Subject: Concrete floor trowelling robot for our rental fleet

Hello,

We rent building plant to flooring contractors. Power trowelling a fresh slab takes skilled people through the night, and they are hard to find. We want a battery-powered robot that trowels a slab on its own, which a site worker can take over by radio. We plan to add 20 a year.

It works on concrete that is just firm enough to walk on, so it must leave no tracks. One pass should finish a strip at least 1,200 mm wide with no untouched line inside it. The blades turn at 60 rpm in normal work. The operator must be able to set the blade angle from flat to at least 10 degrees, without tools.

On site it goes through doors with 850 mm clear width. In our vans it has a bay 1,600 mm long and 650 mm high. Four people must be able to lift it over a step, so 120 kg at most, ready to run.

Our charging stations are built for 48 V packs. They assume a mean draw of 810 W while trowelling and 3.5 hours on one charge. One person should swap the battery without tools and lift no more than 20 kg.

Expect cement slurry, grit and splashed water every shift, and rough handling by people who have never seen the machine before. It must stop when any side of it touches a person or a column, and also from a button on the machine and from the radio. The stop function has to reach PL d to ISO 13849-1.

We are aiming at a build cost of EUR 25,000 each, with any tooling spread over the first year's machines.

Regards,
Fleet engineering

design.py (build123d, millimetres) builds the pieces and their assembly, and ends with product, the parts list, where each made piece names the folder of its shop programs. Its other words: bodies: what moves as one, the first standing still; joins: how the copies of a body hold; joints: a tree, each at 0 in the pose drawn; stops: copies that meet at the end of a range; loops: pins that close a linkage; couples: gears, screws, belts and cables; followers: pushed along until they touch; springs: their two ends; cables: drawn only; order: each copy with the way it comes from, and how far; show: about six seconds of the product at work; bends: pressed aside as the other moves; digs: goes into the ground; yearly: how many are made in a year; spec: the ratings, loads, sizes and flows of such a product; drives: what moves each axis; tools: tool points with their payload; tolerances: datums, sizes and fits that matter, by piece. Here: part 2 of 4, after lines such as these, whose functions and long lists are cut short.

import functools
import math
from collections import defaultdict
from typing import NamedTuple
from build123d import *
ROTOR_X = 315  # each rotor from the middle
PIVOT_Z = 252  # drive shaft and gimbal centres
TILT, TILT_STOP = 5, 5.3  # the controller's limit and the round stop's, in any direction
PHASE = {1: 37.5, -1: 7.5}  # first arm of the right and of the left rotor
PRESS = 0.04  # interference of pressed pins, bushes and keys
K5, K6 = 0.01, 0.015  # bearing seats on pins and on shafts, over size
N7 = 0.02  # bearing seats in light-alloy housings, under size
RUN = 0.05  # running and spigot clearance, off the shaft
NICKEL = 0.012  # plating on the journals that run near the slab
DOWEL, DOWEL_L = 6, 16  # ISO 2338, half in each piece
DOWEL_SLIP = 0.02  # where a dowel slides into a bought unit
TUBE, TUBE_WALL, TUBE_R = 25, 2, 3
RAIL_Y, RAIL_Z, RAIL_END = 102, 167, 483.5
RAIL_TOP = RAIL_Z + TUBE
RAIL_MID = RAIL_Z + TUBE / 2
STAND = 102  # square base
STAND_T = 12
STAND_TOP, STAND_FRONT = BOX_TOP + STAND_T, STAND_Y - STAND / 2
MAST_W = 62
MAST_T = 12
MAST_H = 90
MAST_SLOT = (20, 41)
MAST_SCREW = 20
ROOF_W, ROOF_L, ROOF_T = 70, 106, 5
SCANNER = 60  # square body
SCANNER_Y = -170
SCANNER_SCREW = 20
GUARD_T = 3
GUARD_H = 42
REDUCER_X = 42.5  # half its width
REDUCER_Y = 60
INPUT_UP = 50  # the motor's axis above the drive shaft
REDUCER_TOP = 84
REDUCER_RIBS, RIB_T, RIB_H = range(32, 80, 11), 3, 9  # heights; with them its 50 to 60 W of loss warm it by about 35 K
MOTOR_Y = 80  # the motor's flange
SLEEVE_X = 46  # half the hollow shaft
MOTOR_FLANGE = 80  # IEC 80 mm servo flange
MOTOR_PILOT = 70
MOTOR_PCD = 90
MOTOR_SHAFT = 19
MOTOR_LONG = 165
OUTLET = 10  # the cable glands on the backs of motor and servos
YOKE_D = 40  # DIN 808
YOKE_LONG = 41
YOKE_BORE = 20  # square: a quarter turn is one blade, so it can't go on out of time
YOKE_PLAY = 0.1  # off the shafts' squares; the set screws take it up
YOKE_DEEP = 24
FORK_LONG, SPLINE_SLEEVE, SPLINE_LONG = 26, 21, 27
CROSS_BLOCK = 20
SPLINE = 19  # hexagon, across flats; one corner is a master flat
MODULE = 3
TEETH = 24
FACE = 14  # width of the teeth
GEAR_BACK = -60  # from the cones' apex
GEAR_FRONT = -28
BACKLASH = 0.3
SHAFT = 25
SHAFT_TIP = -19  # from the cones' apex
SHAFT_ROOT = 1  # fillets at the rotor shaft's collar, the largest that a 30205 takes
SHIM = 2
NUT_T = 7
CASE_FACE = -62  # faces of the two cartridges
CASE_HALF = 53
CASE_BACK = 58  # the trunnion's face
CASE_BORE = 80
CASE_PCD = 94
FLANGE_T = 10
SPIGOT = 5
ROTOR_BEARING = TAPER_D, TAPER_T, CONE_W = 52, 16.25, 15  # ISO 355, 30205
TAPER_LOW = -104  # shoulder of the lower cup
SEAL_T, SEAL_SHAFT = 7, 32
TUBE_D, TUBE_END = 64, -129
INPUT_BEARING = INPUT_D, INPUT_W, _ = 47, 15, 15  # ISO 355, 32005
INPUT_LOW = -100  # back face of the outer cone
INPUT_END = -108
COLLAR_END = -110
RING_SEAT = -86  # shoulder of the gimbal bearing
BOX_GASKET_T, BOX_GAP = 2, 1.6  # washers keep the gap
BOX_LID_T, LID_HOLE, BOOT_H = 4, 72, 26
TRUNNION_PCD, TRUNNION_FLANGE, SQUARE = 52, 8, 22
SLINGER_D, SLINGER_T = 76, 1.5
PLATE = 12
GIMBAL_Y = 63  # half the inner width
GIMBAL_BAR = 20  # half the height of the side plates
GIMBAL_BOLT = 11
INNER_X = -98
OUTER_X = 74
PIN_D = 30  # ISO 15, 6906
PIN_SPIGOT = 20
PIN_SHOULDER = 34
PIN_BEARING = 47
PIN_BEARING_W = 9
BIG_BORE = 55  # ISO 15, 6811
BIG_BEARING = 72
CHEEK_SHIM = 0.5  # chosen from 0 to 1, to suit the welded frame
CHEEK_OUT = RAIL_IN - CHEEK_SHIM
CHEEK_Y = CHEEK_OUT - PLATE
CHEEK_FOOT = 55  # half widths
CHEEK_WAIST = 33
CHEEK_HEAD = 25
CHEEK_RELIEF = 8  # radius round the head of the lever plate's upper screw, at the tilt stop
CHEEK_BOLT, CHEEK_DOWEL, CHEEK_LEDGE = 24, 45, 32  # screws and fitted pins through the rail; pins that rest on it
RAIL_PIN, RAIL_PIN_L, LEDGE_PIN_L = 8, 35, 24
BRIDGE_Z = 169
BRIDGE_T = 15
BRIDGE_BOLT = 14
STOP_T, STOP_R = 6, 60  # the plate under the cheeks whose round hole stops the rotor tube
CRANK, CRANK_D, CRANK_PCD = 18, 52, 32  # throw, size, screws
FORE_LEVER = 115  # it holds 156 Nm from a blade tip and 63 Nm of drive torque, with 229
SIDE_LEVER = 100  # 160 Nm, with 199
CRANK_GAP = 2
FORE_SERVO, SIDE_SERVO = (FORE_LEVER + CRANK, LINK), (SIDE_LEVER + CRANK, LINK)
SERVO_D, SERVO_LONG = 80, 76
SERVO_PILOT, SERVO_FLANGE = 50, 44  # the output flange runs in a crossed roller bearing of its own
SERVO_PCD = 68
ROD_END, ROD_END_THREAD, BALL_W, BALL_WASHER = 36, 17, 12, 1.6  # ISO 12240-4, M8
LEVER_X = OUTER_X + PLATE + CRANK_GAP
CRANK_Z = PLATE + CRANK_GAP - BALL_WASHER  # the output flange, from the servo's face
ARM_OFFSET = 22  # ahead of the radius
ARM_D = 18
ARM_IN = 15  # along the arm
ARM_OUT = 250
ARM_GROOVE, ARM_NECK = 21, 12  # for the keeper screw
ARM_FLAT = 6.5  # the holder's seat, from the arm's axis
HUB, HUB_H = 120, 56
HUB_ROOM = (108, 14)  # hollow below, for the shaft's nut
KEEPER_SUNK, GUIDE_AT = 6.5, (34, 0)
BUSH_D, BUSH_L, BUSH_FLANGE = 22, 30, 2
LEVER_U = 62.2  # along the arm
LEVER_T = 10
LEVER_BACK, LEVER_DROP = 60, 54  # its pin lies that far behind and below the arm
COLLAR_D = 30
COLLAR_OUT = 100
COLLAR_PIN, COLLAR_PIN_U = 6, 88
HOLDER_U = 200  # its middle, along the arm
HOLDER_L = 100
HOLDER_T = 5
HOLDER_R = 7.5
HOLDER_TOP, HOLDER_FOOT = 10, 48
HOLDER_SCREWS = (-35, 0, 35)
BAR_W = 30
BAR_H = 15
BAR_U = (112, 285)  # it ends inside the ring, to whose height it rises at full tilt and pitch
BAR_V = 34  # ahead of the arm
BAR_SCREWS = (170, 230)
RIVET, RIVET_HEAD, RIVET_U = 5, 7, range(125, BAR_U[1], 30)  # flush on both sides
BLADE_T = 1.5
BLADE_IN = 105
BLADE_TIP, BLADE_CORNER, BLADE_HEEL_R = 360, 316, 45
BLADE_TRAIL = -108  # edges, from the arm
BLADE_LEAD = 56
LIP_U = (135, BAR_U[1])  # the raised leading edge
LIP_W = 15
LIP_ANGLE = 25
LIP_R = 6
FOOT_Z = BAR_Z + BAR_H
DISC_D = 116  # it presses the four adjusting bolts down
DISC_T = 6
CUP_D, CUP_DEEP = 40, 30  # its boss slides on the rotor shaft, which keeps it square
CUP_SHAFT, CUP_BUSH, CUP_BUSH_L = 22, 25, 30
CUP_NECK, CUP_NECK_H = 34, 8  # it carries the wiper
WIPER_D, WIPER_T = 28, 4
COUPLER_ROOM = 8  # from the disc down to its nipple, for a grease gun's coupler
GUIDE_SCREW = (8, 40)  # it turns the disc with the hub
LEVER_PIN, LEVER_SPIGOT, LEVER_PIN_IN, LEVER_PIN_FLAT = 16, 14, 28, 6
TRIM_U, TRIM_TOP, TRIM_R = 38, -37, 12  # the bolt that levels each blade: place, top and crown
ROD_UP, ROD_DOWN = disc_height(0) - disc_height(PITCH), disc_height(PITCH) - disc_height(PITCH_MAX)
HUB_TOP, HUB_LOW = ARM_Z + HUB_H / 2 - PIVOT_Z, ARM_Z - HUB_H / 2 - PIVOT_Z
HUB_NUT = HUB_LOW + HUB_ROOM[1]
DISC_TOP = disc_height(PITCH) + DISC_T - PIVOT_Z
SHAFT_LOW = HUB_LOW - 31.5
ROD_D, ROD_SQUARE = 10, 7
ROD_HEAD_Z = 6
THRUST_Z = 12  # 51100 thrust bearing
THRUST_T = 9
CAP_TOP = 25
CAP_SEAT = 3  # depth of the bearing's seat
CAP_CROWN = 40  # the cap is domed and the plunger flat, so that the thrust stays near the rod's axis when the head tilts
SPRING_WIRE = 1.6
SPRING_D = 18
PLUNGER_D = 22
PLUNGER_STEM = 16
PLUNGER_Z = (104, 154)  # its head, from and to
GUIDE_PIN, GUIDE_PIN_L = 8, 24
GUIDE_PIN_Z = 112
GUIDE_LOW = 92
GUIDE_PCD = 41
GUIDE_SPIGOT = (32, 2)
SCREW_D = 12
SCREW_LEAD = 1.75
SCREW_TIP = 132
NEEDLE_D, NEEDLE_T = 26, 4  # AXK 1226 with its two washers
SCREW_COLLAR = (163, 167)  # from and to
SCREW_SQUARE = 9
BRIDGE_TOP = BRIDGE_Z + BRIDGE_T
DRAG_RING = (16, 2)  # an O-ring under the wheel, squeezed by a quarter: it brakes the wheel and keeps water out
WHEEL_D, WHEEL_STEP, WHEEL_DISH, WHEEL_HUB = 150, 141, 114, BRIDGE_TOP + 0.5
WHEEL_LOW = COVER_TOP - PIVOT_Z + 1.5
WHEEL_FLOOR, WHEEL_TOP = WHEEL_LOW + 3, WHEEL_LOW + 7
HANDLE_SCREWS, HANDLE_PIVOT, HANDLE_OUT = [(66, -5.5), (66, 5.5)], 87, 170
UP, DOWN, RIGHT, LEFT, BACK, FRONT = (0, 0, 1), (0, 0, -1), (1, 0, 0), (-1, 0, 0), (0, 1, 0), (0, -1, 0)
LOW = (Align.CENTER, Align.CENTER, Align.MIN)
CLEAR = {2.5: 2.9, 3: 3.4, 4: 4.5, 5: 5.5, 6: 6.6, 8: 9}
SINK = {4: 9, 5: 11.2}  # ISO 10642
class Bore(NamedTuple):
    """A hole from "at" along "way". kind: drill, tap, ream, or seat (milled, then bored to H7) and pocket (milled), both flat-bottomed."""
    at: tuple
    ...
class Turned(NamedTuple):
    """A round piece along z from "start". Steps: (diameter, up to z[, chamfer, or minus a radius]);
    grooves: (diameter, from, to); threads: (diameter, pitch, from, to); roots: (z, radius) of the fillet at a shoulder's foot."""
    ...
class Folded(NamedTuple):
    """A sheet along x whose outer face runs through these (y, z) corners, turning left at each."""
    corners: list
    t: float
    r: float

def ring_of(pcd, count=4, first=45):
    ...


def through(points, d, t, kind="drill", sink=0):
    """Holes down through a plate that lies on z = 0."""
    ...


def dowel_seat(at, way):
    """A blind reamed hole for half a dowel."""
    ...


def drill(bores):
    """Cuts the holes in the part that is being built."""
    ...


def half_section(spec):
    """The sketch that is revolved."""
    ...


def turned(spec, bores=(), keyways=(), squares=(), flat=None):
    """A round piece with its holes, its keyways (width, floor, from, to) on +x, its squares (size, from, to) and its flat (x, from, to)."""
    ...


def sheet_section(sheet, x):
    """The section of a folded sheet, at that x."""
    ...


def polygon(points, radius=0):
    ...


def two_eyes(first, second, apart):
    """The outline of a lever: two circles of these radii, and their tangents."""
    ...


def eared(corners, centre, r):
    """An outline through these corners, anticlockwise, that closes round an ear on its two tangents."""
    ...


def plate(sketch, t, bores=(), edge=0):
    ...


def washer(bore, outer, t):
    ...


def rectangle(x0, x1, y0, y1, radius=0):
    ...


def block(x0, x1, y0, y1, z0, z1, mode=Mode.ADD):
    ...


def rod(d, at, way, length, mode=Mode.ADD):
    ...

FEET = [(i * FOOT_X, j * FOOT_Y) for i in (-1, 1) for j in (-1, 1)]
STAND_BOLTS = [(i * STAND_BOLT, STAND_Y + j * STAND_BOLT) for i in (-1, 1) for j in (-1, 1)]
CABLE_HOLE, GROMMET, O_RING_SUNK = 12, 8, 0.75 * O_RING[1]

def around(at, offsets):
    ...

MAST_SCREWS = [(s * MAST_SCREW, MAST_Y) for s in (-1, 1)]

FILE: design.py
SCANNER_SCREWS = [(s * SCANNER_SCREW, SCANNER_Y + s * SCANNER_SCREW) for s in (-1, 1)]
SCANNER_BASE_HOLES = (through(STAND_BOLTS, CLEAR[6], STAND_T) + through([(0, SCANNER_Y)], CABLE_HOLE, STAND_T)
                      + [Bore((x, y, 0), UP, CLEAR[4], STAND_T, sink=SINK[4]) for x, y in MAST_SCREWS + SCANNER_SCREWS])
SCANNER_MAST_HOLES = [Bore((s * MAST_SCREW, y, MAST_T / 2), way, 4, 10, "tap", True) for s in (-1, 1) for y, way in ((0, BACK), (MAST_H, FRONT))]
SCANNER_ROOF_HOLES = through(MAST_SCREWS, CLEAR[4], ROOF_T, sink=SINK[4])


def make_scanner_base():
    return plate(rectangle(-STAND / 2, STAND / 2, STAND_FRONT, STAND_FRONT + STAND, 1), STAND_T, SCANNER_BASE_HOLES)


def make_scanner_mast():
    with BuildPart() as part:
        extrude(rectangle(-MAST_W / 2, MAST_W / 2, 0, MAST_H), MAST_T)
        with BuildSketch():
            with Locations((0, MAST_H / 2)):
                RectangleRounded(*MAST_SLOT, 6)
        extrude(amount=MAST_T, mode=Mode.SUBTRACT)
        drill(SCANNER_MAST_HOLES)
    return part.part


def make_scanner_roof():
    return plate(rectangle(-ROOF_W / 2, ROOF_W / 2, STAND_FRONT, STAND_FRONT + ROOF_L, 5), ROOF_T, SCANNER_ROOF_HOLES)


GUARD_HALF, GUARD_WING, GUARD_SCREWS = SCANNER / 2 + 2 * GUARD_T, 24, [(22, -15), (22, 15)]
GUARD = Folded([(-GUARD_HALF, GUARD_WING), (-GUARD_HALF, 0), (GUARD_HALF, 0), (GUARD_HALF, GUARD_WING)], GUARD_T, GUARD_T)


def make_scanner_guard():
    """x is its height."""
    with BuildPart() as part:
        extrude(sheet_section(GUARD, 0), GUARD_H, dir=RIGHT)
        extrude(Plane.XZ * polygon([(14, GUARD_WING), (30, 10), (GUARD_H, 10), (GUARD_H, GUARD_WING)]), GUARD_HALF, both=True, mode=Mode.SUBTRACT)
        drill(through(GUARD_SCREWS, CLEAR[4], GUARD_T))
    return part.part


SCANNER_THREADS = ([Bore((x, y - SCANNER_Y, 0), UP, 4, 10, "tap") for x, y in SCANNER_SCREWS]
                   + [Bore((y, -SCANNER / 2, x), BACK, 4, 7, "tap") for x, y in GUARD_SCREWS])


def make_scanner():
    half = SCANNER / 2
    with BuildPart() as part:
        extrude(rectangle(-half, half, -half, half, 4), 43)
        chamfer(part.edges().group_by(Axis.Z)[-1], 3)
        revolve(half_section(Turned(43, [(50, 73), (SCANNER, 87, -2)])), Axis.Z)
        drill(SCANNER_THREADS)
    return part.part


# ---------------------------------------------------------------- main drive, about the drive shaft's middle
KEYS = {"gear": (8, 7, 28), "hub": (8, 7, 36), "wheel": (8, 7, 56)}  # DIN 6885 A
KEY_SUNK = {8: 4, 6: 3.5}


def keyway(name, d, middle):
    w, _, length = KEYS[name]
    return w - PRESS, d / 2 - KEY_SUNK[w], middle - length / 2, middle + length / 2


def hub_keyway(d, w, h):
    """A keyed bore, with the keyway on +x."""
    with BuildSketch() as sketch:
        Circle(d / 2)
        Rectangle(d / 2 - KEY_SUNK[w] + h + 0.3, w, align=(Align.MIN, Align.CENTER))
    return sketch.sketch


def make_key(name):
    w, h, length = KEYS[name]
    with BuildPart() as part:
        with BuildSketch(Plane.YZ):
            SlotOverall(length, w, rotation=90)
        extrude(amount=h)
    return part.part


SHAFT_END, YOKE_SQUARE = SLEEVE_X + YOKE_DEEP - 0.5, YOKE_BORE - YOKE_PLAY
SET_L = 8
SET_TOP = YOKE_SQUARE / 2 + SET_L  # the yokes' set screws, from the axis
DRIVE_SHAFT = Turned(-SHAFT_END, [(SHAFT - 0.02, SHAFT_END)])
DRIVE_SHAFT_KEY = keyway("wheel", SHAFT, 0)
DRIVE_SHAFT_SQUARES = [(YOKE_SQUARE, SLEEVE_X, SHAFT_END), (YOKE_SQUARE, -SHAFT_END, -SLEEVE_X)]


def make_drive_shaft():
    return turned(DRIVE_SHAFT, keyways=[DRIVE_SHAFT_KEY], squares=DRIVE_SHAFT_SQUARES)


REDUCER_LOW = RAIL_TOP - PIVOT_Z
REDUCER_THREADS = ([Bore((x, y, REDUCER_LOW), UP, 8, 16, "tap") for x, y in FEET]
                   + [Bore((x, MOTOR_Y, INPUT_UP + z), FRONT, 6, 12, "tap") for x, z in ring_of(MOTOR_PCD)])
PINION_D, GEAR_WHEEL_D = 24, 75


def make_reducer():
    with BuildPart() as part:
        extrude(Plane.YZ * rectangle(-REDUCER_Y, REDUCER_Y, REDUCER_LOW, REDUCER_TOP, 8), REDUCER_X, both=True)
        for z in REDUCER_RIBS:
            block(-REDUCER_X - RIB_H, REDUCER_X + RIB_H, -REDUCER_Y - RIB_H, REDUCER_Y - 8, z - RIB_T, z)
        rod(56, (0, REDUCER_Y, INPUT_UP), BACK, 10)
        extrude(Plane.XZ.offset(-MOTOR_Y) * Pos(0, INPUT_UP) * rectangle(-MOTOR_FLANGE / 2, MOTOR_FLANGE / 2, -MOTOR_FLANGE / 2, MOTOR_FLANGE / 2, 4),
                12)
        rod(MOTOR_PILOT, (0, MOTOR_Y, INPUT_UP), FRONT, 4, Mode.SUBTRACT)
        rod(40.1, (-REDUCER_X, 0, 0), RIGHT, 2 * REDUCER_X, Mode.SUBTRACT)
        rod(GEAR_WHEEL_D + 2, (-12.1, 0, 0), RIGHT, 24.2, Mode.SUBTRACT)
        rod(PINION_D + 0.1, (0, -50.1, INPUT_UP), BACK, 80.1, Mode.SUBTRACT)
        rod(30.1, (0, 29.9, INPUT_UP), BACK, 50, Mode.SUBTRACT)
        rod(34.1, (0, 33.9, INPUT_UP), BACK, 8.2, Mode.SUBTRACT)
        drill(REDUCER_THREADS)
    return part.part


def make_reducer_wheel():
    with BuildPart() as part:
        revolve(half_section(Turned(-SLEEVE_X, [(40, -12), (GEAR_WHEEL_D, 12), (40, SLEEVE_X)])), Axis.Z)
        extrude(hub_keyway(SHAFT, 8, 7), SLEEVE_X, both=True, mode=Mode.SUBTRACT)
    return part.part


def make_reducer_input():
    with BuildPart() as part:
        revolve(half_section(Turned(-50, [(PINION_D, 30), (30, 34), (34, 42), (30, MOTOR_Y - 5)])), Axis.Z)
        extrude(Pos(0, 0, MOTOR_Y - 37) * hub_keyway(MOTOR_SHAFT, 6, 6), 40, mode=Mode.SUBTRACT)
    return part.part


def make_motor():
    """The flange is z = 0, the shaft points to +z."""
    with BuildPart() as part:
        extrude(rectangle(-MOTOR_FLANGE / 2, MOTOR_FLANGE / 2, -MOTOR_FLANGE / 2, MOTOR_FLANGE / 2, 4), -10)
        revolve(half_section(Turned(-MOTOR_LONG, [(66, 22 - MOTOR_LONG, 2), (76, -5), (MOTOR_PILOT - RUN, 3)])), Axis.Z)
        rod(18, (0, 0, -MOTOR_LONG), DOWN, OUTLET)
        rod(MOTOR_SHAFT + 0.1, (0, 0, -120), UP, 125, Mode.SUBTRACT)
        rod(44.4, (0, 0, -100.1), UP, 70.2, Mode.SUBTRACT)
        drill([Bore((x, y, 0), DOWN, CLEAR[6], 10) for x, y in ring_of(MOTOR_PCD)])
    return part.part


def make_motor_rotor():
    with BuildPart() as part:
        revolve(half_section(Turned(-118, [(MOTOR_SHAFT, -100), (44, -30), (MOTOR_SHAFT, 35)])), Axis.Z)
        block(6, MOTOR_SHAFT / 2 + 2.5, -3, 3, 8, 32)
    return part.part


YOKE_SCREW = Bore((-YOKE_D / 2, 0, YOKE_DEEP / 2 - YOKE_LONG), RIGHT, 6, (YOKE_D - YOKE_BORE) / 2, "tap")
CARDAN = (-ROTOR_X + SLEEVE_X + YOKE_LONG, COLLAR_END - YOKE_LONG)  # the two crosses, from the gimbal's centre


def fork(length):
    """A cardan yoke about its cross: pins along x, hub toward -z."""
    with BuildPart() as part:
        revolve(half_section(Turned(-length, [(YOKE_D, 9)])), Axis.Z)
        with BuildSketch(Plane.YZ):
            Circle(9)
            Rectangle(18, 15, align=(Align.CENTER, Align.MAX))
            with Locations((0, -15)):
                Rectangle(YOKE_D, length, align=(Align.CENTER, Align.MAX))
        extrude(amount=YOKE_D, both=True, mode=Mode.INTERSECT)
        block(-CROSS_BLOCK / 2 - 0.1, CROSS_BLOCK / 2 + 0.1, -20, 20, -15, 10, Mode.SUBTRACT)
        rod(10.05, (-YOKE_D / 2, 0, 0), RIGHT, YOKE_D, Mode.SUBTRACT)
    return part.part


def make_cardan_yoke():
    with BuildPart() as part:
        add(fork(YOKE_LONG))
        with Locations((0, 0, -YOKE_LONG)):
            Box(YOKE_BORE, YOKE_BORE, YOKE_DEEP, align=LOW, mode=Mode.SUBTRACT)
        drill([YOKE_SCREW])
    return part.part


def make_cardan_cross():
    with BuildPart() as part:
        Box(CROSS_BLOCK, CROSS_BLOCK, CROSS_BLOCK)
        for way in (RIGHT, LEFT, BACK, FRONT):
            rod(10, (0, 0, 0), way, YOKE_D / 2 - 1)
    return part.part


def spline_section(z, play):
    with BuildSketch(Plane.XY.offset(z)) as sketch:
        RegularPolygon(SPLINE / 2 + play, 6, major_radius=False, rotation=90)
        with Locations((0, SPLINE / 2 + play)):
            Rectangle(SPLINE, SPLINE, align=(Align.CENTER, Align.MIN), mode=Mode.SUBTRACT)
    return sketch.sketch


def make_cardan_sleeve():
    with BuildPart() as part:
        add(fork(FORK_LONG))
        rod(32, (0, 0, -FORK_LONG), DOWN, SPLINE_SLEEVE)
        extrude(spline_section(-FORK_LONG - SPLINE_SLEEVE, 0.04), SPLINE_LONG, dir=UP, mode=Mode.SUBTRACT)
    return part.part


def make_cardan_spline():
    with BuildPart() as part:
        add(fork(FORK_LONG))
        extrude(Rot(0, 0, 180) * spline_section(-FORK_LONG, 0), SPLINE_LONG, dir=DOWN)
    return part.part


# ---------------------------------------------------------------- bevel head: shafts lie along z, keyways on +x
# Timing: the keyway lies under the dotted tooth. That tooth of the pinion goes into the lined space of the rotor's gear:
# the line beside the dot in the left head, the far one in the right head. The square drives keep the rest in time.
TIMING_LINES, TIMING_R = (180 - PHASE[1], -PHASE[-1]), 21.5


def make_mitre_gear():
    """The cone's apex is the origin; the flanks are the involute of the back cone."""
    pitch_r, lean = MODULE * TEETH / 2, math.sqrt(0.5)
    cone, base = pitch_r / lean, pitch_r / lean * math.cos(math.radians(20))
    toe = 1 - FACE / cone
    on_back_cone = lambda rise, size=1: ((pitch_r + rise * lean) * size, (rise * lean - pitch_r) * size)
    involute = lambda r: math.tan(math.acos(min(base / r, 1))) - math.acos(min(base / r, 1))
    flank = []
    for rise in (-1.25 * MODULE, -0.7 * MODULE, -0.3 * MODULE, 0.1 * MODULE, 0.55 * MODULE, 1.1 * MODULE):
        gap = (math.pi * MODULE + BACKLASH) / 4 / cone + involute(cone + rise) - involute(cone)
        r, z = on_back_cone(rise)
        flank.append((r, gap * (cone + rise), z))
    heel = [Vector(r, -y, z) for r, y, z in flank[::-1]] + [Vector(p) for p in flank]
    space = Solid.make_loft([Wire.make_polygon([p * size for p in heel]) for size in (toe - 0.08, 1.05)], ruled=True)
    root, toe_root = on_back_cone(-2.2 * MODULE), on_back_cone(-1.25 * MODULE, toe)
    blank = [(0, GEAR_FRONT), (toe_root[0] + GEAR_FRONT - toe_root[1], GEAR_FRONT), on_back_cone(MODULE, toe), on_back_cone(MODULE), root,
             (25, root[1]), (25, GEAR_BACK), (0, GEAR_BACK)]
    with BuildPart() as part:
        revolve(Plane.XZ * polygon(blank), Axis.Z)
        with PolarLocations(0, TEETH, 180 / TEETH):
            add(space, mode=Mode.SUBTRACT)
        extrude(hub_keyway(SHAFT, 8, 7), GEAR_BACK, mode=Mode.SUBTRACT)
        rod(1.6, (TIMING_R, 0, GEAR_FRONT), DOWN, 0.5, Mode.SUBTRACT)
        with Locations(*(Rot(0, 0, angle) * Pos(TIMING_R, 0, GEAR_FRONT) for angle in TIMING_LINES)):
            Box(4, 0.8, 1, mode=Mode.SUBTRACT)
    return part.part


FLANGE_HOLES = [Bore((x, y, CASE_FACE - FLANGE_T), UP, CLEAR[6], FLANGE_T) for x, y in ring_of(CASE_PCD)]
TRUNNION_PILOT, BOX_POCKET = 26, (96, 9)
TRUNNION_SCREWS, TRUNNION_DOWELS = ring_of(TRUNNION_PCD, 6, 0), ring_of(TRUNNION_PCD, 2, 90)  # y and z
BOX_FACES = [((0, 0, CASE_FACE), UP), ((CASE_FACE, 0, 0), RIGHT), ((0, 0, CASE_HALF), DOWN)]  # rotor tube, input sleeve, lid
BEVEL_BOX_HOLES = ([Bore(at, way, CASE_BORE - 2, 58, "pocket", True) for at, way in BOX_FACES]
                   + [Bore(at, way, CASE_BORE, SPIGOT + 1, "seat", True) for at, way in BOX_FACES[:2]]
                   + [Bore(*BOX_FACES[1], TRUNNION_PILOT, CASE_BACK - CASE_FACE, "seat")]
                   + [Bore((x, y, CASE_FACE), UP, 6, 14, "tap", True) for x, y in ring_of(CASE_PCD)]
                   + [Bore((x, y, CASE_HALF), DOWN, 6, 14, "tap", True) for x, y in ring_of(CASE_PCD)]
                   + [Bore((CASE_FACE, y, z), RIGHT, 6, 14, "tap", True) for y, z in ring_of(CASE_PCD)]
                   + [Bore((CASE_BACK, y, z), LEFT, 6, 14, "tap", True) for y, z in TRUNNION_SCREWS]
                   + [Bore(((CASE_FACE + CASE_BACK) / 2, s * CASE_HALF, (CASE_FACE + CASE_HALF) / 2), (0, -s, 0), *BOX_POCKET, "pocket", True)
                      for s in (-1, 1)])
# blind; drilled and reamed through the trunnion's flange, once that is screwed tight
BEVEL_BOX_PIN_HOLES = [dowel_seat((CASE_BACK, y, z), LEFT) for y, z in TRUNNION_DOWELS]


def make_bevel_box():
    with BuildPart() as part:
        block(CASE_FACE, CASE_BACK, -CASE_HALF, CASE_HALF, CASE_FACE, CASE_HALF)
        drill(BEVEL_BOX_HOLES + BEVEL_BOX_PIN_HOLES)
    return part.part


def lid_plate(t, hole, screw_holes):
    holes = through(ring_of(CASE_PCD), screw_holes, t) + through([(0, 0)], hole, t)
    return plate(rectangle(-CASE_HALF, CASE_HALF, -CASE_HALF, CASE_HALF, 6), t, holes)


def make_box_lid():
    return lid_plate(BOX_LID_T, LID_HOLE, CLEAR[6])


def make_box_gasket():
    return lid_plate(BOX_GASKET_T, LID_HOLE + 5, 12.5)


def make_boot():
    """Its foot snaps into the lid, whose underside is z = 0; its neck grips the plunger, and the folds take the tilt."""
    foot, neck, wall = LID_HOLE / 2, PLUNGER_STEM / 2 - 0.3, 2
    lips = [(foot - wall, BOX_LID_T), (foot - wall, -1.5), (foot + 2, -1.5), (foot + 2, 0), (foot + 0.1, 0), (foot + 0.1, BOX_LID_T),
            (foot + 3, BOX_LID_T), (foot + 3, BOX_LID_T + wall), (foot, BOX_LID_T + wall)]
    folds = [(33, 13), (29, 8), (25, 18), (21, 13), (17, 22), (13, 18), (neck + wall, 22)]
    collar = [(neck + wall, BOOT_H), (neck, BOOT_H), (neck, 19)]
    with BuildPart() as part:
        revolve(Plane.XZ * polygon(lips + folds + collar + [(r, z - 3) for r, z in folds[::-1]]), Axis.Z)
    return part.part


FLANGE_STEPS = [(2 * CASE_HALF, CASE_FACE), (CASE_BORE - RUN, CASE_FACE + SPIGOT)]
ROTOR_TUBE = Turned(TUBE_END, [(TUBE_D, CASE_FACE - FLANGE_T)] + FLANGE_STEPS,
                    [(TAPER_D - N7, TAPER_LOW), (46, CASE_FACE - TAPER_T), (TAPER_D - N7, CASE_FACE + SPIGOT)])
INPUT_SLEEVE = Turned(INPUT_END, [(BIG_BORE - 0.1, RING_SEAT - PIN_BEARING_W - 1), (BIG_BORE + K6, RING_SEAT), (60, CASE_FACE - FLANGE_T)] + FLANGE_STEPS,
                      [(INPUT_D - N7, INPUT_LOW + INPUT_W), (42, CASE_FACE - INPUT_W), (INPUT_D - N7, CASE_FACE), (54, CASE_FACE + SPIGOT)])
GEAR_KEY = keyway("gear", SHAFT, (GEAR_BACK + GEAR_FRONT) / 2 - 1)
GEAR_SEAT = [(SHAFT + K6, CASE_FACE), (SHAFT - 0.02, SHAFT_TIP)]
NUT_THREAD, HUB_THREAD = (SHAFT, 1.5, GEAR_FRONT - 3, SHAFT_TIP), (SHAFT, 1.5, HUB_NUT - NUT_T - 0.5, HUB_NUT + 3)
ROD_BUSH_D, ROD_BUSH_L = 12, 10
HUB_SHOULDER, CONE_SHOULDER = HUB_TOP + SLINGER_T, TAPER_LOW - TAPER_T
ROTOR_SHAFT = Turned(SHAFT_LOW, [(CUP_SHAFT - RUN - 2 * NICKEL, HUB_THREAD[2]), (SHAFT - 0.02 - 2 * NICKEL, HUB_SHOULDER),
                                 (SEAL_SHAFT, CONE_SHOULDER)] + GEAR_SEAT,
                     [(11, SHAFT_TIP - ROD_BUSH_L), (ROD_BUSH_D, SHAFT_TIP)], threads=[NUT_THREAD, HUB_THREAD],
                     roots=[(HUB_SHOULDER, SHAFT_ROOT), (CONE_SHOULDER, SHAFT_ROOT)])
ROTOR_SHAFT_HOLES = [Bore((0, 0, SHAFT_LOW), UP, ROD_BUSH_D, 100, "drill", True)]
ROTOR_SHAFT_KEYS = [GEAR_KEY, keyway("hub", SHAFT, (HUB_THREAD[3] + HUB_TOP) / 2)]
PINION_SHAFT = Turned(COLLAR_END - YOKE_DEEP + 0.5, [(SHAFT, COLLAR_END), (SEAL_SHAFT, INPUT_LOW)] + GEAR_SEAT, threads=[NUT_THREAD])
PINION_SQUARE = (YOKE_SQUARE, PINION_SHAFT.start, COLLAR_END)
# the lock nuts are tightened against these spacers, which are faced to the measured stack and so set the bearings' preload
CONE_SPACER, INPUT_SPACER = (Turned(low, [(31, high, 0.3)], [(SHAFT + 0.2, high, 0.3)])
                             for low, high in ((TAPER_LOW - TAPER_T + CONE_W, CASE_FACE - CONE_W), (INPUT_LOW + INPUT_W, CASE_FACE - INPUT_W)))
TRUNNION_END, TRUNNION_FACE = LEVER_X + PLATE - 0.3, CASE_BACK + TRUNNION_FLANGE
TRUNNION = Turned(CASE_BACK - 3, [(TRUNNION_PILOT - RUN, CASE_BACK), (TRUNNION_PCD + 13, TRUNNION_FACE), (PIN_SHOULDER, OUTER_X),
                                  (PIN_D + K5, TRUNNION_END)])
TRUNNION_SQUARE = (SQUARE - RUN, LEVER_X, TRUNNION_END)
TRUNNION_HOLES = ([Bore((z, y, TRUNNION_FACE), DOWN, CLEAR[6], TRUNNION_FLANGE) for y, z in TRUNNION_SCREWS]
                  + [Bore((0, 0, TRUNNION_END), DOWN, 8, 15, "tap", True)])
TRUNNION_PIN_HOLES = [Bore((z, y, TRUNNION_FACE), DOWN, DOWEL, TRUNNION_FLANGE, "ream") for y, z in TRUNNION_DOWELS]  # together with the box's


def make_rotor_tube():
    return turned(ROTOR_TUBE, FLANGE_HOLES)


def make_input_sleeve():
    return turned(INPUT_SLEEVE, FLANGE_HOLES)


def make_rotor_shaft():
    return turned(ROTOR_SHAFT, ROTOR_SHAFT_HOLES, ROTOR_SHAFT_KEYS)


def make_pinion_shaft():
    return turned(PINION_SHAFT, keyways=[GEAR_KEY], squares=[PINION_SQUARE])


def make_cone_spacer():
    return turned(CONE_SPACER)


def make_input_spacer():
    return turned(INPUT_SPACER)


def make_gear_shim():
    return washer(SHAFT + 0.3, 32, SHIM)


def make_trunnion():
    return turned(TRUNNION, TRUNNION_HOLES + TRUNNION_PIN_HOLES, squares=[TRUNNION_SQUARE])


def make_slinger():
    """Its bore clears the shaft's fillet, which centres it."""
    return washer(SHAFT + 2 * SHAFT_ROOT + 0.1, SLINGER_D, SLINGER_T)


# ---------------------------------------------------------------- gimbal: plates lie on z = 0, y is the height
def bearing_seat(d, z, way):
    return [Bore((0, 0, z), way, d - N7, PIN_BEARING_W, "seat", True), Bore((0, 0, z), way, d - 4, PLATE, "pocket")]


SERVO_SCREWS, SERVO_EAR = ring_of(SERVO_PCD, 6, 0), SERVO_D / 2 + 2


def servo_seat(at):
    """The servo bears on z = 0, and its nose fills the plate."""
    return [Bore((*at, 0), UP, SERVO_PILOT, PLATE, "seat")] + [Bore((x, y, 0), UP, CLEAR[5], PLATE) for x, y in around(at, SERVO_SCREWS)]


def edge_joint(middle, way, apart, depth):
    """Two tapped holes in a plate's edge, with a dowel between them."""
    places = [tuple(Vector(middle) + Vector(way[1], way[0]) * s * apart) for s in (-1, 1)]
    return [Bore(at, way, 6, depth, "tap", True) for at in places] + [dowel_seat(middle, way)]


GIMBAL_ENDS = [b for s in (-1, 1) for b in edge_joint((s * GIMBAL_Y, 0, PLATE / 2), (-s, 0, 0), GIMBAL_BOLT, 15)]
INNER_PLATE_HOLES = bearing_seat(BIG_BEARING, PLATE, DOWN) + GIMBAL_ENDS
OUTER_PLATE_HOLES = bearing_seat(PIN_BEARING, 0, UP) + servo_seat(FORE_SERVO) + GIMBAL_ENDS
SIDE_DOWELS = [(x + PLATE / 2, 0) for x in (INNER_X, OUTER_X)]
SIDE_SCREWS = [(x, y) for x, _ in SIDE_DOWELS for y in (-GIMBAL_BOLT, GIMBAL_BOLT)]
SIDE_PLATE_HOLES = through(SIDE_SCREWS, CLEAR[6], PLATE) + through(SIDE_DOWELS, DOWEL, PLATE, "ream") + through([(0, 0)], PIN_SPIGOT, PLATE, "ream")
LEVER_PLATE_HOLES = SIDE_PLATE_HOLES + through([(SIDE_LEVER, 0)], 8, PLATE, "tap")
CHEEK_LOW = RAIL_Z - PIVOT_Z
CHEEK_SHOULDER = CHEEK_LOW + TUBE + 12
FOOT_SCREWS, FOOT_PINS = ([(s * x, RAIL_MID - PIVOT_Z) for s in (-1, 1)] for x in (CHEEK_BOLT, CHEEK_DOWEL))
LEDGE_PINS = [(s * CHEEK_LEDGE, RAIL_TOP + RAIL_PIN / 2 - PIVOT_Z) for s in (-1, 1)]
CHEEK_HOLES = (bearing_seat(PIN_BEARING, 0, UP) + through(FOOT_SCREWS, 8, PLATE, "tap") + through(LEDGE_PINS, RAIL_PIN, PLATE, "ream")
               + edge_joint((0, BRIDGE_Z, PLATE / 2), FRONT, BRIDGE_BOLT, 17) + edge_joint((0, CHEEK_LOW, PLATE / 2), BACK, BRIDGE_BOLT, 12))
CHEEK_PIN_HOLES = through(FOOT_PINS, RAIL_PIN, PLATE, "ream")  # together with the rail's
SERVO_CHEEK_HOLES = CHEEK_HOLES + servo_seat(SIDE_SERVO)
BRIDGE_DOWELS = [(0, s * (CHEEK_Y + PLATE / 2)) for s in (-1, 1)]
BRIDGE_SCREWS = [(s * BRIDGE_BOLT, y) for s in (-1, 1) for _, y in BRIDGE_DOWELS]
SCREW_BUSH_D, SCREW_BUSH_L = 14, 12
BRIDGE_HOLES = (through(BRIDGE_SCREWS, CLEAR[6], BRIDGE_T) + through(BRIDGE_DOWELS, DOWEL, BRIDGE_T, "ream")
                + through(ring_of(GUIDE_PCD), CLEAR[4], BRIDGE_T) + through([(0, 0)], SCREW_BUSH_D, BRIDGE_T, "ream")
                + [Bore((0, 0, 0), UP, *GUIDE_SPIGOT, "seat", True)])
STOP_HOLE = round((TUBE_D + 2 * (STOP_T - CHEEK_LOW) * math.sin(math.radians(TILT_STOP))) / math.cos(math.radians(TILT_STOP)), 1)
STOP_PLATE_HOLES = through(BRIDGE_SCREWS, CLEAR[6], STOP_T) + through(BRIDGE_DOWELS, DOWEL, STOP_T, "ream")


def make_inner_plate():
    half = [(GIMBAL_Y, -GIMBAL_BAR), (GIMBAL_Y, GIMBAL_BAR), (22, 46)]
    corners = half + [(-x, y) for x, y in half[::-1]] + [(-22, -46), (22, -46)]
    return plate(polygon(corners), PLATE, INNER_PLATE_HOLES)


def make_outer_plate():
    belly = PIN_BEARING / 2 + 9
    corners = [(-16, belly), (-GIMBAL_Y, GIMBAL_BAR), (-GIMBAL_Y, -GIMBAL_BAR), (0, -belly), (GIMBAL_Y, -GIMBAL_BAR), (GIMBAL_Y, GIMBAL_BAR + 10)]
    with BuildSketch() as sketch:
        add(eared(corners, FORE_SERVO, SERVO_EAR))
        fillet(sketch.vertices().filter_by(lambda v: GIMBAL_BAR + 1 < abs(v.Y) < belly + 1), 10)
    return plate(sketch.sketch, PLATE, OUTER_PLATE_HOLES)


def make_side_plate():
    return plate(rectangle(INNER_X, OUTER_X + PLATE, -GIMBAL_BAR, GIMBAL_BAR), PLATE, SIDE_PLATE_HOLES)


def make_lever_plate():
    tip, half = SIDE_LEVER + 16, 15
    corners = [(INNER_X, -GIMBAL_BAR), (SIDE_LEVER, -GIMBAL_BAR), (tip, -half), (tip, half), (SIDE_LEVER, GIMBAL_BAR), (INNER_X, GIMBAL_BAR)]
    return plate(polygon(corners), PLATE, LEVER_PLATE_HOLES)


CHEEK_CORNERS = [(CHEEK_HEAD, BRIDGE_Z), (-CHEEK_HEAD, BRIDGE_Z), (-CHEEK_WAIST, 0), (-CHEEK_FOOT, CHEEK_SHOULDER), (-CHEEK_FOOT, CHEEK_LOW),
                 (CHEEK_FOOT, CHEEK_LOW), (CHEEK_FOOT, CHEEK_SHOULDER), (CHEEK_WAIST, 0)]


def cheek(outline, window, bores):
    with BuildSketch() as sketch:
        add(outline)
        fillet(sketch.vertices().filter_by(lambda v: v.Y < 1), 6)
        add(polygon(window, 10), mode=Mode.SUBTRACT)
    return plate(sketch.sketch, PLATE, bores + CHEEK_PIN_HOLES)


def make_cheek():
    return cheek(polygon(CHEEK_CORNERS), [(-19, 36), (19, 36), (14, 140), (-14, 140)], CHEEK_HOLES)


def make_servo_cheek():
    window = [(-19, 36), (36, 36), (68, 56), (68, 128), (30, 140), (-14, 140)]
    with BuildSketch() as outline:
        add(eared(CHEEK_CORNERS, SIDE_SERVO, SERVO_EAR))
        with Locations(Rot(0, 0, TILT_STOP) * Pos(*SIDE_SCREWS[-1])):
            Circle(CHEEK_RELIEF, mode=Mode.SUBTRACT)
    return cheek(outline.sketch, window, SERVO_CHEEK_HOLES)

def make_cheek_shim():
    """It hangs on the ledge pins."""
    return plate(rectangle(-CHEEK_FOOT, CHEEK_FOOT, CHEEK_LOW, CHEEK_SHOULDER, 6), CHEEK_SHIM,
                 through(FOOT_SCREWS + FOOT_PINS, CLEAR[8], CHEEK_SHIM) + through(LEDGE_PINS, RAIL_PIN + 0.2, CHEEK_SHIM))


def make_bridge():
    return plate(rectangle(-CHEEK_HEAD, CHEEK_HEAD, -CHEEK_OUT, CHEEK_OUT, 2), BRIDGE_T, BRIDGE_HOLES)


def make_stop_plate():
    """Its round hole lets the head tilt fully in any one direction, but not fully on both axes, where the two rotors' blades would meet."""
    with BuildSketch() as sketch:
        Circle(STOP_R)
        RectangleRounded(2 * CHEEK_HEAD, 2 * CHEEK_OUT, 2)
        fillet(sketch.vertices().filter_by(lambda v: 1 < abs(v.Y) < STOP_R), 20)
        Circle(STOP_HOLE / 2, mode=Mode.SUBTRACT)
    return plate(sketch.sketch, STOP_T, STOP_PLATE_HOLES)


GIMBAL_PIN = Turned(GIMBAL_Y + 0.5, [(PIN_SPIGOT + PRESS, GIMBAL_Y + PLATE), (PIN_SHOULDER, CHEEK_Y), (PIN_D + K5, CHEEK_Y + PIN_BEARING_W + 1)],
                    [(12, CHEEK_Y + PIN_BEARING_W + 1)])
SIDE_BALL_Y = CHEEK_OUT + CRANK_GAP + PLATE
LINK_SPACER = Turned(GIMBAL_Y + PLATE, [(30, GIMBAL_Y + PLATE + 6), (20, SIDE_BALL_Y - 2), (13, SIDE_BALL_Y)], [(8.2, SIDE_BALL_Y)])
CRANK_PILOT, CRANK_SCREWS, CRANK_DOWEL = (16, 2), ring_of(CRANK_PCD), (-CRANK_PCD / 2, 0)
CRANK_DISC = Turned(-CRANK_PILOT[1], [(CRANK_PILOT[0] - RUN, 0), (CRANK_D, PLATE)])
CRANK_HOLES = (through([(CRANK, 0)], 8, PLATE, "tap") + through(CRANK_SCREWS, CLEAR[5], PLATE, sink=SINK[5])
               + through([CRANK_DOWEL], DOWEL, PLATE, "ream"))
FORE_LEVER_HOLES = through([(0, 0)], SQUARE, PLATE) + through([(FORE_LEVER, 0)], 8, PLATE, "tap")


def make_gimbal_pin():
    return turned(GIMBAL_PIN)


def make_link_spacer():
    return turned(LINK_SPACER)


def make_crank():
    return turned(CRANK_DISC, CRANK_HOLES)


def make_fore_lever():
    with BuildPart() as part:
        extrude(two_eyes(24, 10, FORE_LEVER), PLATE)
        with BuildSketch():
            with Locations((FORE_LEVER / 2 - 3, 0)):
                SlotOverall(54, 12)
        extrude(amount=PLATE, mode=Mode.SUBTRACT)
        drill(FORE_LEVER_HOLES)
        Box(SQUARE, SQUARE, PLATE, align=LOW, mode=Mode.SUBTRACT)
    return part.part


SERVO_THREADS = [Bore((x, y, 0), DOWN, 5, 11, "tap") for x, y in SERVO_SCREWS]
OUTPUT_THREADS = [Bore((x, y, CRANK_Z), DOWN, 5, 11, "tap") for x, y in CRANK_SCREWS]


def make_servo():
    with BuildPart() as part:
        revolve(half_section(Turned(-SERVO_LONG - OUTLET, [(14, -SERVO_LONG), (SERVO_D - 8, -30, 2), (SERVO_D, 0), (SERVO_PILOT - RUN, PLATE - 1)])), Axis.Z)
        rod(SERVO_FLANGE + RUN, (0, 0, -10.05), UP, 30, Mode.SUBTRACT)
        rod(SERVO_FLANGE + 10.1, (0, 0, -10.05), UP, 8.1, Mode.SUBTRACT)
        drill(SERVO_THREADS)
    return part.part


def make_servo_output():
    return turned(Turned(-10, [(SERVO_FLANGE + 10, -2), (SERVO_FLANGE, CRANK_Z)]),
                  OUTPUT_THREADS + [Bore((0, 0, CRANK_Z), DOWN, CRANK_PILOT[0], CRANK_PILOT[1] + 1, "seat"),
                                    dowel_seat((*CRANK_DOWEL, CRANK_Z), DOWN)._replace(d=DOWEL + DOWEL_SLIP)])


ROD_END_BORE = Bore((ROD_END, 0, 0), LEFT, 8, ROD_END_THREAD, "tap")


def make_rod_end():
    with BuildPart() as part:
        Cylinder(12, 9)
        rod(8.8, (10, 0, 0), RIGHT, 6)
        rod(12.5, (16, 0, 0), RIGHT, ROD_END - 16)
        Sphere(7.97, mode=Mode.SUBTRACT)
        drill([ROD_END_BORE])
    return part.part


def make_rod_end_ball():
    with BuildPart() as part:
        Sphere(7.94)
        Box(20, 20, BALL_W, mode=Mode.INTERSECT)
        Cylinder(4.02, BALL_W, mode=Mode.SUBTRACT)
    return part.part


# ---------------------------------------------------------------- pitch adjuster
ROD_END_Z, ROD_TOP = DISC_TOP - CUP_DEEP, ROD_HEAD_Z + 9
PITCH_ROD = Turned(ROD_END_Z - DISC_T + 0.3, [(ROD_D - RUN, ROD_HEAD_Z), (6, ROD_TOP)], grooves=[(4.4, ROD_HEAD_Z, ROD_HEAD_Z + 2)],
                   threads=[(6, 1, ROD_HEAD_Z + 2, ROD_TOP)])
PITCH_ROD_SQUARE = (ROD_SQUARE - RUN, PITCH_ROD.start, ROD_END_Z)  # the disc holds the rod while its screw is turned
PITCH_ROD_HOLES = [Bore((0, 0, PITCH_ROD.start), UP, 4, 11, "tap", True)]
ROD_HEAD = Turned(ROD_HEAD_Z, [(20, THRUST_Z), (ROD_D + K5, THRUST_Z + 4)])
ROD_HEAD_HOLES = [Bore((0, 0, ROD_HEAD_Z), UP, 6, THRUST_Z + 4 - ROD_HEAD_Z, "tap")]
CAP_H = CAP_TOP - THRUST_Z - THRUST_T + CAP_SEAT
THRUST_CAP = Turned(0, [(29, CAP_H)], crown=CAP_CROWN)
THRUST_CAP_HOLES = [Bore((0, 0, CAP_H), DOWN, 24.15, CAP_SEAT, "seat", True)]  # the washer is bonded in with retaining compound
PITCH_DISC = Turned(-CUP_DEEP - DISC_T, [(CUP_D, -DISC_T, 1), (DISC_D, 0), (CUP_NECK, CUP_NECK_H)])
CUP_BUSH_Z = CUP_NECK_H - WIPER_T - CUP_BUSH_L
CUP_NIPPLE = (-CUP_D / 2, 0, -DISC_T - COUPLER_ROOM)  # its hole opens into the bush's groove
PITCH_DISC_SEATS = [Bore((0, 0, CUP_NECK_H), DOWN, CUP_SHAFT + 1, CUP_NECK_H + CUP_DEEP, "pocket", True),
                    Bore((0, 0, CUP_NECK_H), DOWN, CUP_BUSH, WIPER_T + CUP_BUSH_L, "seat", True),
                    Bore((0, 0, CUP_NECK_H), DOWN, WIPER_D, WIPER_T, "seat", True)]
PITCH_DISC_HOLES = [Bore((0, 0, PITCH_DISC.start), UP, ROD_SQUARE, DISC_T), Bore((*GUIDE_AT, 0), DOWN, GUIDE_SCREW[0] + 0.5, DISC_T),
                    Bore(CUP_NIPPLE, RIGHT, 6, (CUP_D - CUP_BUSH) / 2 + 1, "tap")]
PLUNGER = Turned(CAP_TOP, [(PLUNGER_STEM, PLUNGER_Z[0]), (PLUNGER_D - RUN, PLUNGER_Z[1])])
PLUNGER_HOLES = [Bore((0, 0, PLUNGER_Z[1]), DOWN, SCREW_D, 28, "tap", True),
                 Bore((PLUNGER_D / 2, 0, GUIDE_PIN_Z), LEFT, GUIDE_PIN, PLUNGER_D, "ream")]
GUIDE_FLANGE, GUIDE_TOP = 9, BRIDGE_Z + GUIDE_SPIGOT[1]
GUIDE = Turned(GUIDE_LOW, [(31, BRIDGE_Z - GUIDE_FLANGE), (2 * CHEEK_HEAD, BRIDGE_Z), (GUIDE_SPIGOT[0] - RUN, GUIDE_TOP - 0.2)],
               [(PLUNGER_D, SCREW_COLLAR[0] - 1), (NEEDLE_D + 1, GUIDE_TOP - 0.2)])
GUIDE_HOLES = [Bore((x, y, BRIDGE_Z), DOWN, 4, GUIDE_FLANGE, "tap") for x, y in ring_of(GUIDE_PCD)]
SLOT_W = GUIDE_PIN + 2 * RUN
GUIDE_SLOT = [(SLOT_W, 9, GUIDE_PIN_Z - ROD_DOWN - SLOT_W / 2, GUIDE_PIN_Z + ROD_UP + SLOT_W / 2)]
SCREW_TOP = WHEEL_FLOOR - 0.3
PITCH_SCREW = Turned(SCREW_TIP, [(SCREW_D, SCREW_COLLAR[0]), (NEEDLE_D, SCREW_COLLAR[1]), (SCREW_D - RUN, SCREW_TOP)],
                     threads=[(SCREW_D, SCREW_LEAD, SCREW_TIP, SCREW_COLLAR[0] - 3)])
PITCH_SCREW_SQUARE = (SCREW_SQUARE - 2 * RUN, WHEEL_HUB, SCREW_TOP)
PITCH_SCREW_HOLES = [Bore((0, 0, SCREW_TOP), DOWN, 5, 11, "tap", True)]
DRAG_GAP = 0.75 * DRAG_RING[1]
HANDWHEEL = Turned(WHEEL_HUB, [(DRAG_RING[0], BRIDGE_TOP + DRAG_GAP, 0.2), (28, WHEEL_LOW), (WHEEL_D, WHEEL_TOP - 1.5, -2.5),
                               (WHEEL_STEP, WHEEL_TOP, -1)],
                   [(SCREW_SQUARE, WHEEL_FLOOR, 0), (WHEEL_DISH, WHEEL_TOP, 3)])
HANDWHEEL_HOLES = [Bore((x, y, WHEEL_TOP), DOWN, 4, WHEEL_TOP - WHEEL_LOW, "tap") for x, y in HANDLE_SCREWS]


def make_pitch_rod():
    return turned(PITCH_ROD, PITCH_ROD_HOLES, squares=[PITCH_ROD_SQUARE])


def make_rod_head():
    return turned(ROD_HEAD, ROD_HEAD_HOLES)


def make_thrust_cap():
    """Its crown is the origin."""
    return turned(THRUST_CAP, THRUST_CAP_HOLES)


def make_pitch_disc():
    with BuildPart() as part:
        revolve(half_section(PITCH_DISC), Axis.Z)
        drill(PITCH_DISC_SEATS + PITCH_DISC_HOLES)
        with Locations((0, 0, PITCH_DISC.start)):
            Box(ROD_SQUARE, ROD_SQUARE, DISC_T, align=LOW, mode=Mode.SUBTRACT)
    return part.part


def make_return_spring():
    return sleeve(SPRING_D - 2 * SPRING_WIRE, SPRING_D, ROD_HEAD_Z - SHAFT_TIP, 0)


def make_plunger():
    return turned(PLUNGER, PLUNGER_HOLES)


def make_plunger_guide():
    return turned(GUIDE, GUIDE_HOLES, GUIDE_SLOT)


def make_pitch_screw():
    return turned(PITCH_SCREW, PITCH_SCREW_HOLES, squares=[PITCH_SCREW_SQUARE])


def make_handwheel():
    with BuildPart() as part:
        revolve(half_section(HANDWHEEL), Axis.Z)
        drill(HANDWHEEL_HOLES)
        Box(SCREW_SQUARE, SCREW_SQUARE, WHEEL_TOP, align=LOW, mode=Mode.SUBTRACT)
    return part.part


HANDLE_Z, HANDLE_FOOT = 0, 3  # above the wheel's rim


def make_handle_base():
    with BuildPart() as part:
        block(WHEEL_DISH / 2 + 3, HANDLE_PIVOT - 6, -11, 11, 0, HANDLE_FOOT)
        block(WHEEL_D / 2 + 1, HANDLE_PIVOT + 9, -8, 8, -7, 4.5)
        block(HANDLE_PIVOT - 4.5, HANDLE_PIVOT + 9, -3.1, 3.1, HANDLE_Z - 4, 7, Mode.SUBTRACT)
        rod(4, (HANDLE_PIVOT, -8, HANDLE_Z), BACK, 16)
        drill(through(HANDLE_SCREWS, CLEAR[4], HANDLE_FOOT, sink=SINK[4]))
    return part.part


def make_handle():
    """The pivot is the origin; it lies along +x."""
    length = HANDLE_OUT - HANDLE_PIVOT
    with BuildPart() as part:
        with BuildSketch():
            with BuildLine():
                Spline((12, 3.5), (24, 3.8), (45, 5.8), (64, 7), (length - 5, 5.3), (length, 0), tangents=((1, 0), (0, -1)))
                Polyline((length, 0), (12, 0), (12, 3.5))
            make_face()
        revolve(axis=Axis.X)
        with BuildSketch(Plane.XZ):
            SlotCenterPoint((5, 0), (0, 0), 8)
            Circle(2.03, mode=Mode.SUBTRACT)
        extrude(amount=3, both=True)
    return part.part


# ---------------------------------------------------------------- rotor: x runs out along the arm, +y leads on the right rotor
def quarter(point, k):
    x, y, z = point
    return ((x, y, z), (-y, x, z), (-x, -y, z), (y, -x, z))[k]


GUIDE_SEAT, NIPPLE_U = (*GUIDE_AT, HUB_ROOM[1] - HUB_H / 2), HUB / 2 - BUSH_L / 2


def hub_holes(hand):
    """For each arm: its bush, its keeper screw in the side ahead of it, and its grease nipple on top."""
    side, back = (ARM_GROOVE, hand * HUB / 2, 0), (0, -hand, 0)
    arm = [Bore((HUB / 2, hand * ARM_OFFSET, 0), LEFT, BUSH_D, HUB / 2 - ARM_IN + 1, "seat", True),
           Bore(side, back, 6, HUB / 2 - ARM_OFFSET - BUSH_D / 2 + 1, "tap"), Bore(side, back, 11, KEEPER_SUNK, "pocket", True),
           Bore((NIPPLE_U, hand * ARM_OFFSET, HUB_H / 2), DOWN, 6, (HUB_H - BUSH_D) / 2 + 1, "tap")]
    middle = [Bore((0, 0, HUB_H / 2), DOWN, SHAFT, HUB_H, "seat"), Bore((0, 0, -HUB_H / 2), UP, *HUB_ROOM, "pocket", True)]
    return middle + [Bore(GUIDE_SEAT, UP, 6, 13, "tap", True)] + [b._replace(at=quarter(b.at, k), way=quarter(b.way, k)) for k in range(4) for b in arm]


def make_hub(hand):
    with BuildPart() as part:
        extrude(rectangle(-HUB / 2, HUB / 2, -HUB / 2, HUB / 2, 5), HUB_H / 2, both=True)
        drill(hub_holes(hand))
        extrude(hub_keyway(SHAFT, 8, 7), HUB_H / 2, both=True, mode=Mode.SUBTRACT)
    return part.part


def make_right_hub():
    return make_hub(1)


def make_left_hub():
    return make_hub(-1)


JOURNAL = ARM_D - RUN - 2 * NICKEL
BLADE_ARM = Turned(ARM_IN, [(JOURNAL, ARM_OUT)], grooves=[(ARM_NECK, ARM_GROOVE - 3.2, ARM_GROOVE + 3.2)])
BLADE_ARM_FLAT = (ARM_FLAT, HOLDER_U - HOLDER_L / 2 - 1, ARM_OUT)
# nothing is welded to the arm, and its holes lie level, where it bends least
BLADE_ARM_HOLES = ([Bore((ARM_D / 2, 0, COLLAR_PIN_U), LEFT, COLLAR_PIN, ARM_D, "ream")]
                   + [Bore((ARM_FLAT, 0, HOLDER_U + u), LEFT, 6, ARM_FLAT + ARM_D / 2, "tap") for u in HOLDER_SCREWS])
ARM_COLLAR = Turned(LEVER_U + LEVER_T, [(COLLAR_D, COLLAR_OUT, 1)], [(ARM_D, COLLAR_OUT)])
ARM_COLLAR_HOLES = [Bore((COLLAR_D / 2, 0, COLLAR_PIN_U), LEFT, COLLAR_PIN, COLLAR_D, "ream")]
LEVER_LONG, LEVER_OUT = math.hypot(LEVER_BACK, LEVER_DROP), LEVER_U + LEVER_T
PITCH_LEVER_HOLES = through([(0, 0)], ARM_D + 0.3, LEVER_T) + through([(LEVER_LONG, 0)], LEVER_SPIGOT, LEVER_T, "ream")
PITCH_FINGER = Turned(0, [(LEVER_SPIGOT + PRESS, LEVER_T), (LEVER_PIN, LEVER_OUT - LEVER_PIN_IN)])
PITCH_FINGER_FLAT = (LEVER_PIN_FLAT, LEVER_OUT - 2 * TRIM_U + LEVER_PIN_IN, LEVER_OUT - LEVER_PIN_IN)
PITCH_FINGER_HOLES = [Bore((LEVER_PIN_FLAT, 0, LEVER_OUT - TRIM_U), LEFT, 8, LEVER_PIN_FLAT + LEVER_PIN / 2, "tap")]
HOLDER = Folded([(ARM_FLAT, HOLDER_TOP), (ARM_FLAT, FOOT_Z), (HOLDER_FOOT, FOOT_Z)], HOLDER_T, HOLDER_R)
HOLDER_HOLES = ([Bore((u - HOLDER_U, BAR_V, FOOT_Z), UP, CLEAR[8], HOLDER_T) for u in BAR_SCREWS]
                + [Bore((u, ARM_FLAT, 0), BACK, CLEAR[6], HOLDER_T) for u in HOLDER_SCREWS])
MOUNTING_BAR_HOLES = ([Bore((u, 0, BAR_H / 2), DOWN, 8, BAR_H, "tap") for u in BAR_SCREWS]
                      + [Bore((u, 0, BAR_H / 2), DOWN, RIVET, BAR_H, sink=RIVET_HEAD) for u in RIVET_U])


def make_blade_arm():
    return turned(BLADE_ARM, BLADE_ARM_HOLES, flat=BLADE_ARM_FLAT)


def make_arm_collar():
    return turned(ARM_COLLAR, ARM_COLLAR_HOLES)


def make_pitch_lever():
    return plate(two_eyes(17, 12, LEVER_LONG), LEVER_T, PITCH_LEVER_HOLES)


def make_lever_pin():
    return turned(PITCH_FINGER, PITCH_FINGER_HOLES, flat=PITCH_FINGER_FLAT)


TRIM_HEAD, TRIM_L = 5.5, 18


def make_trim_bolt():
    """Its crown is the origin."""
    with BuildPart() as part:
        with BuildSketch():
            RegularPolygon(6.5, 6, major_radius=False)
        extrude(amount=-TRIM_HEAD)
        with Locations((0, 0, -TRIM_R)):
            Sphere(TRIM_R, rotation=(90, 90, 0), mode=Mode.INTERSECT)
        revolve(half_section(Turned(-TRIM_HEAD - TRIM_L, [(8, 1 - TRIM_HEAD, 0.6)])), Axis.Z)
    return part.part


def make_blade_holder():
    with BuildPart() as part:
        extrude(sheet_section(HOLDER, 0), HOLDER_L / 2, both=True)
        drill(HOLDER_HOLES)
    return part.part


def make_mounting_bar():
    with BuildPart() as part:
        block(*BAR_U, -BAR_W / 2, BAR_W / 2, -BAR_H / 2, BAR_H / 2)
        drill(MOUNTING_BAR_HOLES)
    return part.part


def blade_fold(hand):
    lip = (hand * (BLADE_LEAD + 2 + LIP_W * math.cos(math.radians(LIP_ANGLE))), LIP_W * math.sin(math.radians(LIP_ANGLE)))
    return Folded([(hand * BLADE_TRAIL, 0), (hand * (BLADE_LEAD + 2), 0), lip][::hand], BLADE_T, LIP_R)


def blade_holes(hand):
    return [Bore((u, hand * BAR_V, 0), UP, RIVET, BLADE_T, sink=RIVET_HEAD) for u in RIVET_U]


def make_right_blade():
    with BuildPart() as part:
        with BuildSketch() as outline:
            with BuildLine():
                Polyline((BLADE_CORNER, BLADE_LEAD), (LIP_U[0], BLADE_LEAD), (BLADE_IN, BLADE_LEAD - 30), (BLADE_IN, BLADE_TRAIL + 20),
                         (BLADE_IN + 20, BLADE_TRAIL), (BLADE_CORNER, BLADE_TRAIL))
                ThreePointArc((BLADE_CORNER, BLADE_TRAIL), (BLADE_TIP, (BLADE_TRAIL + BLADE_LEAD) / 2), (BLADE_CORNER, BLADE_LEAD))
            make_face()
            inner, heel = outline.vertices().group_by(Axis.Y)[0].sort_by(Axis.X)
            fillet(heel, BLADE_HEEL_R)
            fillet(outline.vertices().sort_by_distance(inner)[0], 25)
        extrude(amount=BLADE_T, dir=UP)
        extrude(sheet_section(blade_fold(1), LIP_U[0]), LIP_U[1] - LIP_U[0], dir=RIGHT)
        fillet(part.edges().filter_by(lambda e: abs(e.length - BLADE_T) < 1e-3 and e.center().Y > BLADE_LEAD + 10), 10)
        drill(blade_holes(1))
    return part.part


def make_left_blade():
    with BuildPart() as part:
        add(mirror(make_right_blade(), Plane.XZ, mode=Mode.PRIVATE))
    return part.part


def make_blade_rivet():
    """As it is set, flush in both countersinks."""
    sunk, length = (RIVET_HEAD - RIVET) / 2, BLADE_T + BAR_H
    with BuildPart() as part:
        revolve(Plane.XZ * polygon([(0, 0), (RIVET_HEAD / 2, 0), (RIVET / 2, sunk), (RIVET / 2, length - sunk), (RIVET_HEAD / 2, length), (0, length)]), Axis.Z)
    return part.part


# ---------------------------------------------------------------- standard parts
def sleeve(bore, outer, length, edge=0.3):
    return turned(Turned(0, [(outer, length, edge)], [(bore, length, edge)]))


def flanged_bush(bore, outer, length, flange_d, flange):
    """The flange stands on z = 0, the bush points to -z."""
    return turned(Turned(-length, [(outer, 0), (flange_d, flange, 0.2)], [(bore, flange, 0.2)]))


def greased_bush(bore, outer, length, flange=()):
    """From z = 0 down; a groove round its middle and a hole take the grease in. flange: its diameter and thickness."""
    top = [(flange[0], flange[1], 0.2)] if flange else []
    spec = Turned(-length, [(outer, 0)] + top, [(bore, flange[1] if flange else 0, 0.2)], [(outer - 1, -length / 2 - 2, -length / 2 + 2)])
    return turned(spec, [Bore((0, 0, -length / 2), BACK, 3, outer)])


def make_nipple():
    with BuildPart() as part:
        revolve(half_section(Turned(-5.5, [(6, 0), (4.5, 4.5, 0), (6.5, 8, -1.5)])), Axis.Z)
        with BuildSketch():
            RegularPolygon(3.5, 6, major_radius=False)
        extrude(amount=3)
    return part.part


def bearing_ring(bore, outer, width, inner):
    part_at = bore + 0.32 * (outer - bore)
    if inner:
        return turned(Turned(0, [(part_at, width / 3, 0), (part_at + 2, 2 * width / 3, 0), (part_at, width, 0)], [(bore, width, 0.3)]))
    seal = outer - 0.32 * (outer - bore)
    return turned(Turned(0, [(outer, width, 0.3)], [(seal, 0.3, 0), (part_at + 0.06, width / 3 - 0.02, 0), (part_at + 2.06, 2 * width / 3 + 0.02, 0),
                                                    (part_at + 0.06, width - 0.3, 0), (seal, width, 0)]))


def taper_ring(outer, height, cone_w, inner, corner=0.4):
    """The cone's back face is z = 0; corner: the chamfer between that face and the bore."""
    r, out, face = SHAFT / 2, outer / 2, 3.25
    big, slope = out - 2.4, 3.2 / (cone_w - face)
    cone = [(r, corner), (r + corner, 0), (r + 5, 0), (r + 5, 0.8), (big, 1.5), (big, face), (big - 3.2, cone_w), (r + 0.4, cone_w), (r, cone_w - 0.4)]
    cup = [(big + 0.03, face), (out - 0.4, face), (out, face + 0.4), (out, height - 0.4), (out - 0.4, height),
           (big + 0.03 - slope * (height - face), height)]
    with BuildPart() as part:
        revolve(Plane.XZ * polygon(cone if inner else cup), Axis.Z)
    return part.part


def shaft_seal(outer):
    r, out = SEAL_SHAFT / 2, outer / 2
    with BuildPart() as part:
        revolve(Plane.XZ * polygon([(r, 0), (out - 0.4, 0), (out, 0.4), (out, SEAL_T), (out - 2, SEAL_T), (out - 2, 2), (r + 2.5, 2), (r + 2.5, 6),
                                    (r, 6), (r, 5), (r + 1, 3), (r, 1)]), Axis.Z)
    return part.part
